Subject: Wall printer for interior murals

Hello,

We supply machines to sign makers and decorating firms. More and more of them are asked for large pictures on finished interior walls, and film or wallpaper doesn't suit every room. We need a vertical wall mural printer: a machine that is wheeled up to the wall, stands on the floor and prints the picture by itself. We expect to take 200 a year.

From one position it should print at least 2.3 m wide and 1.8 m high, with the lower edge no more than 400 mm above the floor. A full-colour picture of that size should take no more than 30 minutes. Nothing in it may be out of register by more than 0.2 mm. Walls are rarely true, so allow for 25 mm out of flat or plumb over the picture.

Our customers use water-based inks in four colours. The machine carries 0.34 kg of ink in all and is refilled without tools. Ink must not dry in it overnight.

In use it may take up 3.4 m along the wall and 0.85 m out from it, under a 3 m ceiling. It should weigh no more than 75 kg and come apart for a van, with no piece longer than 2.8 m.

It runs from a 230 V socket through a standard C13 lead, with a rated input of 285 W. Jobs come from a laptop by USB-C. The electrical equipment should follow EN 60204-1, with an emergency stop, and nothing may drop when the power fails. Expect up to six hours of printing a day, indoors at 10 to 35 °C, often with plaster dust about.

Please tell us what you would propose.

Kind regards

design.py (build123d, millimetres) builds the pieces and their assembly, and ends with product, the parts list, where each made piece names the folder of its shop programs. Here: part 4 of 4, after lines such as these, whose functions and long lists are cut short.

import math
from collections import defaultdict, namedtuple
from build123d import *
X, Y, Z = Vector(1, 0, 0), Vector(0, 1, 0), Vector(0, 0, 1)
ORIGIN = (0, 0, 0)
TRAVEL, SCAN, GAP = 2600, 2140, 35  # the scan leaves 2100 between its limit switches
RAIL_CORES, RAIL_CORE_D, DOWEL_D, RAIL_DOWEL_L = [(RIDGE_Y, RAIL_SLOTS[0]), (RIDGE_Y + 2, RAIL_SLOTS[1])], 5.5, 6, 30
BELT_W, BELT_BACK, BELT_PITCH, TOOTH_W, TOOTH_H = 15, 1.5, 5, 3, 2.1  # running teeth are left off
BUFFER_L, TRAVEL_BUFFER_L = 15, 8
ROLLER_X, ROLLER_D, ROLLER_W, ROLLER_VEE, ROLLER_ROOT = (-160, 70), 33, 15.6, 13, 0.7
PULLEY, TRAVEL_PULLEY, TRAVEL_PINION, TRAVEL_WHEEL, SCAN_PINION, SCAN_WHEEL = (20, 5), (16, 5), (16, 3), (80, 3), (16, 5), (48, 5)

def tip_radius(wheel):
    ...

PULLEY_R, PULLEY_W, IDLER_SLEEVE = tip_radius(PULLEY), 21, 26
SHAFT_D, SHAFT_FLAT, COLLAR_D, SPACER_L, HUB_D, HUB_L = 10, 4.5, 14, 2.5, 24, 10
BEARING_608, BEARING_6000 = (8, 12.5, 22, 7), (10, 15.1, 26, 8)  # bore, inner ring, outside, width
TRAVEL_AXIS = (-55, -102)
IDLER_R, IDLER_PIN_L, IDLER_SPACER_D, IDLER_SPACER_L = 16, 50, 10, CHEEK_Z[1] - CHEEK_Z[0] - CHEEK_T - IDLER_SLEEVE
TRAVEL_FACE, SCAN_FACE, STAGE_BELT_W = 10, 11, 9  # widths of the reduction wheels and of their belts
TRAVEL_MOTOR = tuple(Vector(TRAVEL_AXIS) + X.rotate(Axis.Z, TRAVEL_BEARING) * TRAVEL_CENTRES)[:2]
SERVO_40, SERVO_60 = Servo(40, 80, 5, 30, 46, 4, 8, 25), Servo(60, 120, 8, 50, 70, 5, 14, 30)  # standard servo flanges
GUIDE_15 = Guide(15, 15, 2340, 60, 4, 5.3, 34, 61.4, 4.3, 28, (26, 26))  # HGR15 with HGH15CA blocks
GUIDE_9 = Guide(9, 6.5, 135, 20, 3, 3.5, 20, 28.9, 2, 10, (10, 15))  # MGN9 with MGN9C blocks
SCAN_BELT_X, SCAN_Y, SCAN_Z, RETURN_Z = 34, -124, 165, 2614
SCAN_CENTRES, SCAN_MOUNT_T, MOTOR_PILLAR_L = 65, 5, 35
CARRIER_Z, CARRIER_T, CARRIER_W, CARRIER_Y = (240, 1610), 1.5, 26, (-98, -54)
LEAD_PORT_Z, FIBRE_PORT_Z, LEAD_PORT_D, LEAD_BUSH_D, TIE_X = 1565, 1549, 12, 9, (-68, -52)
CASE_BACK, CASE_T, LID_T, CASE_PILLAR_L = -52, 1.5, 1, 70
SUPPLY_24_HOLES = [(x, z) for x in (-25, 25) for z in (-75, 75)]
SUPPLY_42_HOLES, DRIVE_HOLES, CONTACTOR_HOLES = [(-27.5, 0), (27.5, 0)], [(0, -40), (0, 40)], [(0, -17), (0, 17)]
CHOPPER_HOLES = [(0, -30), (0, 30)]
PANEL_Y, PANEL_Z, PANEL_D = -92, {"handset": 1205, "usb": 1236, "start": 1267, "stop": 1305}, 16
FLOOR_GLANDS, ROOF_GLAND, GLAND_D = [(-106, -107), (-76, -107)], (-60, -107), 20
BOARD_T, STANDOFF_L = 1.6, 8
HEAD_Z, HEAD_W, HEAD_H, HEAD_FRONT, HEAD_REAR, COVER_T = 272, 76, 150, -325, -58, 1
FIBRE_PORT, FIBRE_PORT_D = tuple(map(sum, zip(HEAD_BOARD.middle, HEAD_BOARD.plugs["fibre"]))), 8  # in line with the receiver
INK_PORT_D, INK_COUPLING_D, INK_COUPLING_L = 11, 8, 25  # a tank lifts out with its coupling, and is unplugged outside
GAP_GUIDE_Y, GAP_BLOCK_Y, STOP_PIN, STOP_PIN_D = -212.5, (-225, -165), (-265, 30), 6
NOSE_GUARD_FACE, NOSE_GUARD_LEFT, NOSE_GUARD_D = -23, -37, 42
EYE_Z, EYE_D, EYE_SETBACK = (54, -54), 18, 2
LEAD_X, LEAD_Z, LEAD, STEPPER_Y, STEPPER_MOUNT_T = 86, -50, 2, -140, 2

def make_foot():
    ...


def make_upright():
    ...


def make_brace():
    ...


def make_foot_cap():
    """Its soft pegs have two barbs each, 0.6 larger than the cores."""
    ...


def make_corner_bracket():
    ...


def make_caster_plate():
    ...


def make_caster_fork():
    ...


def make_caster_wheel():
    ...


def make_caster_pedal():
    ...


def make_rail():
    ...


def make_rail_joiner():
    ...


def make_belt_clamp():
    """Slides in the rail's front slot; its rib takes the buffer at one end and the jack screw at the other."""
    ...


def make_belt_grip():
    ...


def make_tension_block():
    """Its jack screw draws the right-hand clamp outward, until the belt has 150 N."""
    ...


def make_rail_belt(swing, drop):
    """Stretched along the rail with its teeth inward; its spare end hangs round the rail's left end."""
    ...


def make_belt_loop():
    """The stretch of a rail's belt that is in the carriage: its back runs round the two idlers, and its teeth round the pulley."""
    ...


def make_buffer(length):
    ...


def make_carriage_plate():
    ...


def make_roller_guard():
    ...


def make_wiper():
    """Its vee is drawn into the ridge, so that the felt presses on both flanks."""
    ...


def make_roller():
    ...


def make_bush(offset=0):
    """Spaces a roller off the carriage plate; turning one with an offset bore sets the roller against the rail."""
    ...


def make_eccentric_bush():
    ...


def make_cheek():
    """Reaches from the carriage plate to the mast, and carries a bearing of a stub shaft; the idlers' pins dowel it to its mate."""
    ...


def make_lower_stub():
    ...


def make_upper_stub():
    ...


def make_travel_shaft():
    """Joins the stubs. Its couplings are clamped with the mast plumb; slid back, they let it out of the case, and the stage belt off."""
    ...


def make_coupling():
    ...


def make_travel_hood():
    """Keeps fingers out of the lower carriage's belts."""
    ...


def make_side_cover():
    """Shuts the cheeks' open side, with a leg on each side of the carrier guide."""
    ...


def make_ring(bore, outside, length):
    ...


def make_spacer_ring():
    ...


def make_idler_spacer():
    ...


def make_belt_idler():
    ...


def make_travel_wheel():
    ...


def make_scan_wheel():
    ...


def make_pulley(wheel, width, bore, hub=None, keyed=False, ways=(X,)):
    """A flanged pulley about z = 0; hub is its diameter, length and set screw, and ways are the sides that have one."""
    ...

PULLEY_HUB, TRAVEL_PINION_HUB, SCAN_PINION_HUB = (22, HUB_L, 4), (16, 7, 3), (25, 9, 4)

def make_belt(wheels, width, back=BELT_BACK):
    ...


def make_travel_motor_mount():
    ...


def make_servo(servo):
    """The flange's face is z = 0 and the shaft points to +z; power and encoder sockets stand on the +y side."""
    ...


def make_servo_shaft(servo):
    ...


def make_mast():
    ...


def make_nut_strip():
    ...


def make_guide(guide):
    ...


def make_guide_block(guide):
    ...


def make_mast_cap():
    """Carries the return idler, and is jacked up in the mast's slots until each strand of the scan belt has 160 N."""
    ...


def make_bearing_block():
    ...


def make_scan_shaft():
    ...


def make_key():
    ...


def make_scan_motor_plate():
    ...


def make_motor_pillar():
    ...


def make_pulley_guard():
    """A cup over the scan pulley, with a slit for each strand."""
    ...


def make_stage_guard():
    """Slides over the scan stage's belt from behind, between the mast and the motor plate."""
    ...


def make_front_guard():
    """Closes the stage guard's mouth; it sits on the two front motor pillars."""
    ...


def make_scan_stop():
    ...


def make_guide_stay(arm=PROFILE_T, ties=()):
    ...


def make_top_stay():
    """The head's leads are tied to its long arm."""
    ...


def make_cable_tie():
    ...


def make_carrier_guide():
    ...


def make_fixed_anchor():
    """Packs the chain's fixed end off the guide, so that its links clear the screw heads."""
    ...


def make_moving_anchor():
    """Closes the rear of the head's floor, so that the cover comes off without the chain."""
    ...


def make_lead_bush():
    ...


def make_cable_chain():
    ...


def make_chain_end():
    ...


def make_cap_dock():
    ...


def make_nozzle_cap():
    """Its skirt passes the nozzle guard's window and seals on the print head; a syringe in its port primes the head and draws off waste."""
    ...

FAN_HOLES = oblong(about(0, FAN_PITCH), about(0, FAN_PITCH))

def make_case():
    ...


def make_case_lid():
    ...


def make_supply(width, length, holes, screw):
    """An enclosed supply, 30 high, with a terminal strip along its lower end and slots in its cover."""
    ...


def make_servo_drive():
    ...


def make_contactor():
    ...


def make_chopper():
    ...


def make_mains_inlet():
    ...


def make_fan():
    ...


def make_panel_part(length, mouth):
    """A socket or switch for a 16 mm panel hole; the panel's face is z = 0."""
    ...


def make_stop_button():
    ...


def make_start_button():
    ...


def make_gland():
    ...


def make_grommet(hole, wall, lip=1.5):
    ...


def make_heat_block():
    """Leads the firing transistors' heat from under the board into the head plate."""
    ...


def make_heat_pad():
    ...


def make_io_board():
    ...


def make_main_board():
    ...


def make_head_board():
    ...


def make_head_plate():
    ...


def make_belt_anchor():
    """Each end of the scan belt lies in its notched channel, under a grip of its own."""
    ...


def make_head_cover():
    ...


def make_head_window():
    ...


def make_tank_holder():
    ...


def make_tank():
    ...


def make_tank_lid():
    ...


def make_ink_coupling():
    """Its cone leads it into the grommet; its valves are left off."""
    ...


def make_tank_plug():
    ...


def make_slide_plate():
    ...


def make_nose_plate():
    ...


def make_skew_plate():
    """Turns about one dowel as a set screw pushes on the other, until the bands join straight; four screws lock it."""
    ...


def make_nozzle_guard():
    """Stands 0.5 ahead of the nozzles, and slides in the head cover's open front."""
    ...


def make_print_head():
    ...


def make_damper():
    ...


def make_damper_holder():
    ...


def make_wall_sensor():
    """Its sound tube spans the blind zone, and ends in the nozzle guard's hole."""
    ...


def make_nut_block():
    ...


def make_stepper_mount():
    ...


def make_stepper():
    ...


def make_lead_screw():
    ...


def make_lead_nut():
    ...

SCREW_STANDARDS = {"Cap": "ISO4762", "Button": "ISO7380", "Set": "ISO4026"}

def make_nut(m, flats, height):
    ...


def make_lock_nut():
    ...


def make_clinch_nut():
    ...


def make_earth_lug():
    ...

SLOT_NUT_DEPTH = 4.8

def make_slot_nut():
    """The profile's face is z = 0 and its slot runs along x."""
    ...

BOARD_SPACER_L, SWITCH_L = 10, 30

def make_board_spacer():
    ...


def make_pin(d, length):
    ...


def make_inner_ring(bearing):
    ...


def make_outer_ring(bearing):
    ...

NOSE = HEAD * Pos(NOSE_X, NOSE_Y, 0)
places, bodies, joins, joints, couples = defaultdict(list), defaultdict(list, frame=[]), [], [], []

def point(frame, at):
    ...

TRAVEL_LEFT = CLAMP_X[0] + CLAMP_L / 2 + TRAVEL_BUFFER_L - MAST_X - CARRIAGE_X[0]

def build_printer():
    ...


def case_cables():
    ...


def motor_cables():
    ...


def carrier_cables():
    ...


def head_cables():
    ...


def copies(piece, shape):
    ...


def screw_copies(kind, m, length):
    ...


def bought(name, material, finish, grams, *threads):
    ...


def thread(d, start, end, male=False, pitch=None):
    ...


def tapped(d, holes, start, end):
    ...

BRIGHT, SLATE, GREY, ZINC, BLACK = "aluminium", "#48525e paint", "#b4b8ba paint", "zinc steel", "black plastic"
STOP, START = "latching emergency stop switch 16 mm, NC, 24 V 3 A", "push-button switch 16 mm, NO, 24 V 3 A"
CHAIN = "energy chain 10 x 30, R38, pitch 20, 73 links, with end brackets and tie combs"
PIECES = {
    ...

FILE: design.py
    **{f"{axis} buffer": bought(f"rubber buffer 10 x {length} with M4 stud", "rubber NR", "black rubber", 2, thread(4, ORIGIN, (0, 0, -8), True))
       for axis, length in (("Travel", TRAVEL_BUFFER_L), ("Scan", BUFFER_L))},
    "Coupling": bought("beam coupling 25 x 30, clamp hubs, bores 10, 3.5 N m", "stainless steel 304", "stainless steel", 78),
    "Ink coupling": bought("two-piece quick coupling with a shut-off in each half, female Luer to 2 mm barb", "PP", "white plastic", 1),
    "Heat pad": bought("self-adhesive insulating thermal pad 38 x 16, 3 W/m K, 1.2 thick and squeezed to 1", "silicone", "grey rubber", 2),
    "Cable tie": bought("cable tie 2.5 x 100", "PA6", BLACK, 0.3),
    "Limit switch": bought("inductive proximity sensor M8x1 x 30, ferrous only, 3 mm, 24 V, NPN", "stainless steel 304", "stainless steel", 8, thread(8, ORIGIN, (0, 0, SWITCH_L), True)),
    "Wall sensor": bought("ultrasonic distance sensor M18x1 with sound tube, 24 V, 2 to 130 mm from the tube, 0-10 V", "brass", "chrome", 35, thread(EYE_D, (0, 0, 6), (0, 0, -34), True, 1)),
    "Sensor nut": bought("sensor lock nut M18x1", "brass", "chrome", 8, thread(EYE_D, ORIGIN, (0, 0, 4), pitch=1)),
    "Print head": bought("piezoelectric print head 42 V, 8 x 180 nozzles fed in pairs, with thermistor", "PPS-GF40", BLACK, 90),
    "Damper": bought("ink damper with self-sealing valve", "PP", "white plastic", 5),
    "Tank plug": bought("tank plug with breather stem", "silicone", "grey rubber", 1),
    "Nozzle cap": bought("capping cup for the print head, with a self-closing Luer port", "silicone", "black rubber", 8),
    "Cable chain": bought(CHAIN, "PA6-GF30", BLACK, 310),
    "Chain end": bought(CHAIN, "PA6-GF30", BLACK, 8),
    "Gland": bought("cable gland M20x1.5 with a slit multi-hole insert", "PA6", BLACK, 9, thread(GLAND_D, ORIGIN, (0, 0, -8), True)),
    "Gland nut": bought("gland lock nut M20x1.5", "PA6", BLACK, 2, thread(GLAND_D, ORIGIN, (0, 0, 5))),
    "Lead grommet": bought("rubber grommet for a 12 mm hole", "rubber EPDM", "black rubber", 0.6),
    "Lead bush": bought("push-in rubber cable bush for a 9 mm hole", "rubber EPDM", "black rubber", 0.5),
    "Fibre grommet": bought("rubber grommet for an 8 mm hole", "rubber EPDM", "black rubber", 0.4),
    "Ink grommet": bought("rubber grommet for an 11 mm hole", "rubber EPDM", "black rubber", 0.4),
    "Brake chopper": bought("regeneration clamp 26.5 V with a 50 W resistor", "aluminium", "black paint", 110, *tapped(4, CHOPPER_HOLES, 0, 6)),
    "Supply 24 V": bought("enclosed power supply 115/230 V to 24 V 14.6 A, 29 A for 5 s", "aluminium", BRIGHT, 760, *tapped(4, SUPPLY_24_HOLES, 0, 6)),
    "Supply 42 V": bought("enclosed power supply 115/230 V to 42 V 1.2 A", "aluminium", BRIGHT, 230, *tapped(3, SUPPLY_42_HOLES, 0, 6)),
    "Servo drive": bought("servo drive 24 V, 12 A, 35 A peak, with input fuse and brake output", "aluminium", "black paint", 250, *tapped(4, DRIVE_HOLES, 0, 6)),
    "Contactor": bought("flange-mounted power relay 40 A with an auxiliary NO contact, 24 V coil", "PBT-GF30 V0", "grey plastic", 70, *tapped(4, CONTACTOR_HOLES, 0, 6)),
    "Mains inlet": bought("IEC C14 inlet 250 V 6 A with plug lock, two-pole switch, T4A fuse and filter", "PA6 V0", BLACK, 90),
    "Fan": bought("fan 40 x 10, 24 V 1.5 W", "PBT-GF30", BLACK, 14, *tapped(3, FAN_HOLES, 0, 10)),
    "Handset socket": bought("panel socket GX16, 4 poles", "zinc", "chrome", 14, thread(PANEL_D, ORIGIN, (0, 0, -9), True, 1)),
    "USB socket": bought("panel socket USB-C, M16", "PA6", BLACK, 6, thread(PANEL_D, ORIGIN, (0, 0, -9), True, 1)),
    "Stop switch": bought(STOP, "PA6", "yellow plastic", 12, thread(PANEL_D, ORIGIN, (0, 0, -9), True, 1)),
    "Stop button": bought(STOP, "PA6", "red plastic", 6),
    "Start switch": bought(START, "PA6", BLACK, 8, thread(PANEL_D, ORIGIN, (0, 0, -9), True, 1)),
    "Start button": bought(START, "PA6", "green plastic", 1),
    "Panel nut": bought("panel nut M16x1", "brass", "chrome", 3, thread(PANEL_D, ORIGIN, (0, 0, 3), pitch=1)),
    "Earth lug": bought("serrated ring terminal M4", "copper", "tin", 0.5),
    "Case pillar": bought(f"hexagon spacer M4 x {CASE_PILLAR_L}, tapped through", "brass", "brass", 16, thread(4, ORIGIN, (0, 0, CASE_PILLAR_L))),
    "Board spacer": bought("hexagon spacer M3 x 10, male and female", "brass", "brass", 2, thread(3, ORIGIN, (0, 0, -5), True), thread(3, (0, 0, BOARD_SPACER_L), (0, 0, 4))),
    "Slot nut": bought("T-slot nut M5, slot 6", "steel", ZINC, 2.2, thread(5, (0, 0, -0.6), (0, 0, -SLOT_NUT_DEPTH))),
    "Bearing shim": bought("bearing spacer 8 x 12 x 1.6", "steel", "steel", 0.7),
    **{f"{ring} ring {size}": {"bought": f"BEARING {size}"} for size in (608, 6000) for ring in ("Inner", "Outer")},
    **{piece: {"bought": standard} for piece, standard in {
        "Washer M5": "ISO7089 M5", "Washer M8": "ISO7089 M8", "Lock nut M8": "ISO7040 M8", "Thin nut M8": "ISO4035 M8x1",
        "Nut M3": "ISO4032 M3", "Nut M4": "ISO4032 M4", "Clinch nut M3": "CLINCH M3", "Standoff": "STANDOFF M3x8", "Earth stud": "STUD M4x12",
        "Stud M3x8": "STUD M3x8", "Dowel 3x10": "ISO2338 3x10", **{f"Dowel 6x{length}": f"ISO2338 6x{length}" for length in (20, RAIL_DOWEL_L, IDLER_PIN_L)}}.items()},
}

if __name__ == "__main__":
    order = build_printer()
    assembly = Compound(children=[
        *copies("Foot", make_foot()),  # Foot
        *copies("Upright", make_upright()),  # Upright
        *copies("Brace", make_brace()),  # Brace
        *copies("Foot cap", make_foot_cap()),  # Foot cap
        *copies("Rail", make_rail()),  # Rail
        *copies("Rail joiner", make_rail_joiner()),  # Rail joiner
        *copies("Belt clamp", make_belt_clamp()),  # Belt clamp
        *copies("Tension block", make_tension_block()),  # Tension block
        *copies("Carriage plate", make_carriage_plate()),  # Carriage plate
        *copies("Roller guard", make_roller_guard()),  # Roller guard
        *copies("Wiper", make_wiper()),  # Wiper
        *copies("Roller", make_roller()),  # Roller
        *copies("Bush", make_bush()),  # Bush
        *copies("Eccentric bush", make_eccentric_bush()),  # Eccentric bush
        *copies("Cheek", make_cheek()),  # Cheek
        *copies("Travel shaft", make_travel_shaft()),  # Travel shaft
        *copies("Lower stub", make_lower_stub()),  # Lower stub
        *copies("Upper stub", make_upper_stub()),  # Upper stub
        *copies("Travel hood", make_travel_hood()),  # Travel hood
        *copies("Side cover", make_side_cover()),  # Side cover
        *copies("Spacer ring", make_spacer_ring()),  # Spacer ring
        *copies("Idler spacer", make_idler_spacer()),  # Idler spacer
        *copies("Travel wheel", make_travel_wheel()),  # Travel wheel
        *copies("Travel motor mount", make_travel_motor_mount()),  # Travel motor mount
        *copies("Mast", make_mast()),  # Mast
        *copies("Nut strip", make_nut_strip()),  # Nut strip
        *copies("Mast cap", make_mast_cap()),  # Mast cap
        *copies("Bearing block", make_bearing_block()),  # Bearing block
        *copies("Scan shaft", make_scan_shaft()),  # Scan shaft
        *copies("Scan wheel", make_scan_wheel()),  # Scan wheel
        *copies("Scan motor plate", make_scan_motor_plate()),  # Scan motor plate
        *copies("Motor pillar", make_motor_pillar()),  # Motor pillar
        *copies("Pulley guard", make_pulley_guard()),  # Pulley guard
        *copies("Stage guard", make_stage_guard()),  # Stage guard
        *copies("Front guard", make_front_guard()),  # Front guard
        *copies("Scan stop", make_scan_stop()),  # Scan stop
        *copies("Guide stay", make_guide_stay()),  # Guide stay
        *copies("Top stay", make_top_stay()),  # Top stay
        *copies("Carrier guide", make_carrier_guide()),  # Carrier guide
        *copies("Fixed anchor", make_fixed_anchor()),  # Fixed anchor
        *copies("Moving anchor", make_moving_anchor()),  # Moving anchor
        *copies("Cap dock", make_cap_dock()),  # Cap dock
        *copies("Case", make_case()),  # Case
        *copies("Case lid", make_case_lid()),  # Case lid
        *copies("IO board", make_io_board()),  # IO board
        *copies("Main board", make_main_board()),  # Main board
        *copies("Head board", make_head_board()),  # Head board
        *copies("Head plate", make_head_plate()),  # Head plate
        *copies("Heat block", make_heat_block()),  # Heat block
        *copies("Belt anchor", make_belt_anchor()),  # Belt anchor
        *copies("Belt grip", make_belt_grip()),  # Belt grip
        *copies("Head cover", make_head_cover()),  # Head cover
        *copies("Head window", make_head_window()),  # Head window
        *copies("Tank holder", make_tank_holder()),  # Tank holder
        *copies("Yellow tank", make_tank()),  # Yellow tank
        *copies("Magenta tank", make_tank()),  # Magenta tank
        *copies("Cyan tank", make_tank()),  # Cyan tank
        *copies("Black tank", make_tank()),  # Black tank
        *copies("Yellow tank lid", make_tank_lid()),  # Yellow tank lid
        *copies("Magenta tank lid", make_tank_lid()),  # Magenta tank lid
        *copies("Cyan tank lid", make_tank_lid()),  # Cyan tank lid
        *copies("Black tank lid", make_tank_lid()),  # Black tank lid
        *copies("Slide plate", make_slide_plate()),  # Slide plate
        *copies("Nose plate", make_nose_plate()),  # Nose plate
        *copies("Skew plate", make_skew_plate()),  # Skew plate
        *copies("Nozzle guard", make_nozzle_guard()),  # Nozzle guard
        *copies("Damper holder", make_damper_holder()),  # Damper holder
        *copies("Nut block", make_nut_block()),  # Nut block
        *copies("Stepper mount", make_stepper_mount()),  # Stepper mount
        *copies("Corner bracket", make_corner_bracket()),  # Corner bracket
        *copies("Caster plate", make_caster_plate()),  # Caster plate
        *copies("Caster fork", make_caster_fork()),  # Caster fork
        *copies("Caster wheel", make_caster_wheel()),  # Caster wheel
        *copies("Caster pedal", make_caster_pedal()),  # Caster pedal
        *copies("Lower rail belt", make_rail_belt(0, 72)),  # Lower rail belt
        *copies("Upper rail belt", make_rail_belt(58, 196)),  # Upper rail belt
        *copies("Lower belt loop", make_belt_loop()),  # Lower belt loop
        *copies("Upper belt loop", make_belt_loop()),  # Upper belt loop
        *copies("Travel stage belt", make_belt([(TRAVEL_AXIS, tip_radius(TRAVEL_WHEEL)), (TRAVEL_MOTOR, tip_radius(TRAVEL_PINION))], STAGE_BELT_W, 1.2)),  # Travel stage belt
        *copies("Scan stage belt", make_belt([((0, 0), tip_radius(SCAN_WHEEL)), ((SCAN_CENTRES, 0), tip_radius(SCAN_PINION))], STAGE_BELT_W)),  # Scan stage belt
        *copies("Scan belt", make_belt([((0, 0), PULLEY_R), ((0, RETURN_Z - SCAN_Z), PULLEY_R)], BELT_W)),  # Scan belt
        *copies("Drive pulley", make_pulley(TRAVEL_PULLEY, PULLEY_W, SHAFT_D, PULLEY_HUB)),  # Drive pulley
        *copies("Scan pulley", make_pulley(PULLEY, PULLEY_W, SHAFT_D, PULLEY_HUB, keyed=True)),  # Scan pulley
        *copies("Key", make_key()),  # Key
        *copies("Travel pinion", make_pulley(TRAVEL_PINION, TRAVEL_FACE + 2, SERVO_40.shaft, TRAVEL_PINION_HUB)),  # Travel pinion
        *copies("Scan pinion", make_pulley(SCAN_PINION, SCAN_FACE + 2, SERVO_60.shaft, SCAN_PINION_HUB, ways=(X, Y))),  # Scan pinion
        *copies("Belt idler sleeve", make_ring(DOWEL_D + 0.02, 9, IDLER_SLEEVE)),  # Belt idler sleeve
        *copies("Belt idler", make_belt_idler()),  # Belt idler
        *copies("Idler sleeve", make_ring(8.1, COLLAR_D, IDLER_SLEEVE)),  # Idler sleeve
        *copies("Idler", make_pulley(PULLEY, PULLEY_W, COLLAR_D + 0.1)),  # Idler
        *copies("Travel servo", make_servo(SERVO_40)),  # Travel servo
        *copies("Travel servo shaft", make_servo_shaft(SERVO_40)),  # Travel servo shaft
        *copies("Scan servo", make_servo(SERVO_60)),  # Scan servo
        *copies("Scan servo shaft", make_servo_shaft(SERVO_60)),  # Scan servo shaft
        *copies("Stepper", make_stepper()),  # Stepper
        *copies("Lead screw", make_lead_screw()),  # Lead screw
        *copies("Lead nut", make_lead_nut()),  # Lead nut
        *copies("Scan guide", make_guide(GUIDE_15)),  # Scan guide
        *copies("Scan block", make_guide_block(GUIDE_15)),  # Scan block
        *copies("Gap guide", make_guide(GUIDE_9)),  # Gap guide
        *copies("Gap block", make_guide_block(GUIDE_9)),  # Gap block
        *copies("Travel buffer", make_buffer(TRAVEL_BUFFER_L)),  # Travel buffer
        *copies("Scan buffer", make_buffer(BUFFER_L)),  # Scan buffer
        *copies("Coupling", make_coupling()),  # Coupling
        *copies("Ink coupling", make_ink_coupling()),  # Ink coupling
        *copies("Heat pad", make_heat_pad()),  # Heat pad
        *copies("Cable tie", make_cable_tie()),  # Cable tie
        *copies("Limit switch", make_pin(8, SWITCH_L)),  # Limit switch
        *copies("Wall sensor", make_wall_sensor()),  # Wall sensor
        *copies("Sensor nut", make_nut(EYE_D, 24, 4)),  # Sensor nut
        *copies("Print head", make_print_head()),  # Print head
        *copies("Damper", make_damper()),  # Damper
        *copies("Tank plug", make_tank_plug()),  # Tank plug
        *copies("Nozzle cap", make_nozzle_cap()),  # Nozzle cap
        *copies("Cable chain", make_cable_chain()),  # Cable chain
        *copies("Chain end", make_chain_end()),  # Chain end
        *copies("Gland", make_gland()),  # Gland
        *copies("Gland nut", make_nut(GLAND_D, 24, 5)),  # Gland nut
        *copies("Lead grommet", make_grommet(LEAD_PORT_D, CARRIER_T)),  # Lead grommet
        *copies("Lead bush", make_lead_bush()),  # Lead bush
        *copies("Fibre grommet", make_grommet(FIBRE_PORT_D, COVER_T)),  # Fibre grommet
        *copies("Ink grommet", make_grommet(INK_PORT_D, COVER_T, COVER_T)),  # Ink grommet
        *copies("Brake chopper", make_chopper()),  # Brake chopper
        *copies("Supply 24 V", make_supply(115, 215, SUPPLY_24_HOLES, 4)),  # Supply 24 V
        *copies("Supply 42 V", make_supply(99, 82, SUPPLY_42_HOLES, 3)),  # Supply 42 V
        *copies("Servo drive", make_servo_drive()),  # Servo drive
        *copies("Contactor", make_contactor()),  # Contactor
        *copies("Mains inlet", make_mains_inlet()),  # Mains inlet
        *copies("Fan", make_fan()),  # Fan
        *copies("Handset socket", make_panel_part(16, 12)),  # Handset socket
        *copies("USB socket", make_panel_part(16, 9)),  # USB socket
        *copies("Stop switch", make_panel_part(35, 10)),  # Stop switch
        *copies("Stop button", make_stop_button()),  # Stop button
        *copies("Start switch", make_panel_part(20, 12)),  # Start switch
        *copies("Start button", make_start_button()),  # Start button
        *copies("Panel nut", make_nut(PANEL_D, 19, 3)),  # Panel nut
        *copies("Earth lug", make_earth_lug()),  # Earth lug
        *copies("Case pillar", make_nut(4, 7, CASE_PILLAR_L)),  # Case pillar
        *copies("Board spacer", make_board_spacer()),  # Board spacer
        *copies("Slot nut", make_slot_nut()),  # Slot nut
        *copies("Bearing shim", make_ring(8.1, 12, ROLLER_W - 2 * BEARING_608[3])),  # Bearing shim
        *copies("Inner ring 608", make_inner_ring(BEARING_608)),  # Inner ring 608
        *copies("Outer ring 608", make_outer_ring(BEARING_608)),  # Outer ring 608
        *copies("Inner ring 6000", make_inner_ring(BEARING_6000)),  # Inner ring 6000
        *copies("Outer ring 6000", make_outer_ring(BEARING_6000)),  # Outer ring 6000
        *copies("Washer M5", make_ring(5.3, 10, 1)),  # Washer M5
        *copies("Washer M8", make_ring(8.4, 16, 1.6)),  # Washer M8
        *copies("Lock nut M8", make_lock_nut()),  # Lock nut M8
        *copies("Thin nut M8", make_nut(8, 13, 4)),  # Thin nut M8
        *copies("Nut M3", make_nut(3, 5.5, 2.4)),  # Nut M3
        *copies("Nut M4", make_nut(4, 7, 3.2)),  # Nut M4
        *copies("Clinch nut M3", make_clinch_nut()),  # Clinch nut M3
        *copies("Standoff", make_ring(3, 4.2, STANDOFF_L)),  # Standoff
        *copies("Earth stud", make_pin(4, 12)),  # Earth stud
        *copies("Stud M3x8", make_pin(3, 8)),  # Stud M3x8
        *copies("Dowel 3x10", make_pin(3, 10)),  # Dowel 3x10
        *copies("Dowel 6x20", make_pin(STOP_PIN_D, 20)),  # Dowel 6x20
        *copies("Dowel 6x30", make_pin(DOWEL_D, RAIL_DOWEL_L)),  # Dowel 6x30
        *copies("Dowel 6x50", make_pin(DOWEL_D, IDLER_PIN_L)),  # Dowel 6x50
        *screw_copies("Button", 3, 6),  # Button screw M3x6
        *screw_copies("Button", 3, 8),  # Button screw M3x8
        *screw_copies("Button", 3, 10),  # Button screw M3x10
        *screw_copies("Button", 4, 6),  # Button screw M4x6
        *screw_copies("Button", 4, 8),  # Button screw M4x8
        *screw_copies("Button", 4, 10),  # Button screw M4x10
        *screw_copies("Button", 4, 12),  # Button screw M4x12
        *screw_copies("Button", 5, 8),  # Button screw M5x8
        *screw_copies("Button", 5, 10),  # Button screw M5x10
        *screw_copies("Button", 5, 12),  # Button screw M5x12
        *screw_copies("Button", 5, 20),  # Button screw M5x20
        *screw_copies("Button", 8, 45),  # Button screw M8x45
        *screw_copies("Cap", 3, 8),  # Cap screw M3x8
        *screw_copies("Cap", 3, 10),  # Cap screw M3x10
        *screw_copies("Cap", 3, 12),  # Cap screw M3x12
        *screw_copies("Cap", 3, 20),  # Cap screw M3x20
        *screw_copies("Cap", 3, 30),  # Cap screw M3x30
        *screw_copies("Cap", 4, 10),  # Cap screw M4x10
        *screw_copies("Cap", 4, 16),  # Cap screw M4x16
        *screw_copies("Cap", 4, 35),  # Cap screw M4x35
        *screw_copies("Cap", 5, 8),  # Cap screw M5x8
        *screw_copies("Cap", 5, 10),  # Cap screw M5x10
        *screw_copies("Cap", 5, 14),  # Cap screw M5x14
        *screw_copies("Cap", 5, 16),  # Cap screw M5x16
        *screw_copies("Cap", 5, 20),  # Cap screw M5x20
        *screw_copies("Cap", 5, 30),  # Cap screw M5x30
        *screw_copies("Cap", 5, 35),  # Cap screw M5x35
        *screw_copies("Cap", 5, 40),  # Cap screw M5x40
        *screw_copies("Cap", 5, 45),  # Cap screw M5x45
        *screw_copies("Cap", 5, 50),  # Cap screw M5x50
        *screw_copies("Set", 3, 4),  # Set screw M3x4
        *screw_copies("Set", 3, 12),  # Set screw M3x12
        *screw_copies("Set", 4, 5),  # Set screw M4x5
        *screw_copies("Set", 4, 6),  # Set screw M4x6
        *screw_copies("Set", 4, 8),  # Set screw M4x8
        *screw_copies("Set", 4, 20),  # Set screw M4x20
        *screw_copies("Set", 5, 8),  # Set screw M5x8
    ])

    product = {
        "name": "Vertical wall mural printer",
        "yearly": 200,
        "pieces": {**PIECES, **{piece: {"bought": f"{SCREW_STANDARDS[piece.split()[0]]} {piece.split()[-1]}"} for piece in places if " screw M" in piece}},
        "bodies": bodies,
        "joins": joins,
        "joints": joints,
        "stops": [
            {"joint": "travel", "at": TRAVEL_LEFT, "between": ["Carriage plate-1", "Travel buffer-1"]},
            {"joint": "travel", "at": TRAVEL_LEFT + TRAVEL, "between": ["Carriage plate-1", "Travel buffer-2"]},
            {"joint": "scan", "at": 0, "between": ["Head cover-1", "Scan buffer-1"]},
            {"joint": "scan", "at": SCAN, "between": ["Head plate-1", "Scan buffer-2"]},
            {"joint": "gap", "at": 0, "between": ["Slide plate-1", "Dowel 6x20-1"]},
            {"joint": "gap", "at": GAP, "between": ["Slide plate-1", "Dowel 6x20-1"]}],
        "couples": [
            # each rail's belt is clamped at both ends, and loops round its carriage's pulley
            {"follows": "travel shaft", "drive": "travel", "ratio": -360 / math.prod(TRAVEL_PULLEY), "between": ["Drive pulley-1", "Lower rail belt-1"], "belt": "Lower belt loop-1"},
            {"follows": "travel rotor", "drive": "travel shaft", "between": ["Travel pinion-1", "Travel wheel-1"], "belt": "Travel stage belt-1"},
            {"follows": "scan shaft", "drive": "scan", "ratio": 360 / math.prod(PULLEY), "between": ["Scan pulley-1", "Belt anchor-1"], "belt": "Scan belt-1"},
            {"follows": "scan rotor", "drive": "scan shaft", "between": ["Scan pinion-1", "Scan wheel-1"], "belt": "Scan stage belt-1"},
            {"follows": "gap screw", "drive": "gap", "ratio": 360 / LEAD, "between": ["Lead screw-1", "Lead nut-1"], "unit": True},
            *couples],
        "drives": [
            # 0.32 N m x 5 and 0.64 N m x 3, at 90 %, on pitch radii of 12.7 and 15.9; three times that at the peak
            {"joint": "travel", "by": ["Travel servo-1", "Travel servo shaft-1"], "rated": 113, "peak": 340, "speed": 100},
            {"joint": "scan", "by": ["Scan servo-1", "Scan servo shaft-1"], "rated": 108, "peak": 320, "speed": 600, "brake": True},
            {"joint": "gap", "by": ["Stepper-1", "Lead screw-1"], "rated": 100, "peak": 200, "speed": 15}],
        "tools": [{"on": "Print head-1", "at": point(NOSE, (0, NOSE_GUARD_FACE + 0.5, 0)), "payload_kg": 0.34}],
        # Mains, 115 or 230 V, 285 W: inlet with switch, fuse and filter -> both supplies; earth on a stud of its own.
        # 24 V, 14.6 A and 29 A for 5 s: supply -> contactor -> scan drive, travel drive and brake chopper, in 4 mm2; supply -> IO board (2 A) -> main board, fan and head board.
        #   At full speed and rated force the drives take 4.2 A and 1.1 A from it, 7.3 A with the logic; with both at their peaks it is 26 A. The chopper takes the 22 W of a down stroke.
        # 42 V, 1.2 A: supply -> IO board -> power lead in the chain -> head board -> flat cable -> print head.
        # Travel motor (6 A, 18 A peak, 0.75 mm2) and its encoder: travel drive, a cable each. Scan motor (11 A, 33 A peak, 1.5 mm2) with its brake, and its encoder: scan drive, a cable each.
        # Step and direction: main board -> each drive. Travel switches: IO board. USB and handset: main board.
        # Stop and start buttons: IO board. Start pulls the contactor in, which holds itself through the stop button, and only while the main board drives RUN.
        #   Stop cuts both servo drives, and so closes the brake; it also cuts the stepper's supply and the drives' enable lines. The logic stays on.
        # Stepper (1 A), home switch, scan switches and wall sensors: head board, which reports by the signal lead; print data and firing marks come by the fibre.
        "cables": case_cables() + motor_cables() + carrier_cables() + head_cables(),
        "order": order,
        "show": [
            {"move": {"gap": 30}, "seconds": 0.6},
            {"move": {"scan": SCAN}, "seconds": 1.6},
            {"move": {"travel": 13, "gap": 24}, "seconds": 0.3},
            {"move": {"scan": 0}, "seconds": 1.6},
            {"move": {"gap": 0}, "seconds": 0.5},
            {"move": {"travel": 1800, "scan": SCAN / 2}, "seconds": 2}],
        "spec": {"size": [670, 3000, 2640], "grams": 60000, "volts": 230, "watts": 285},
    }
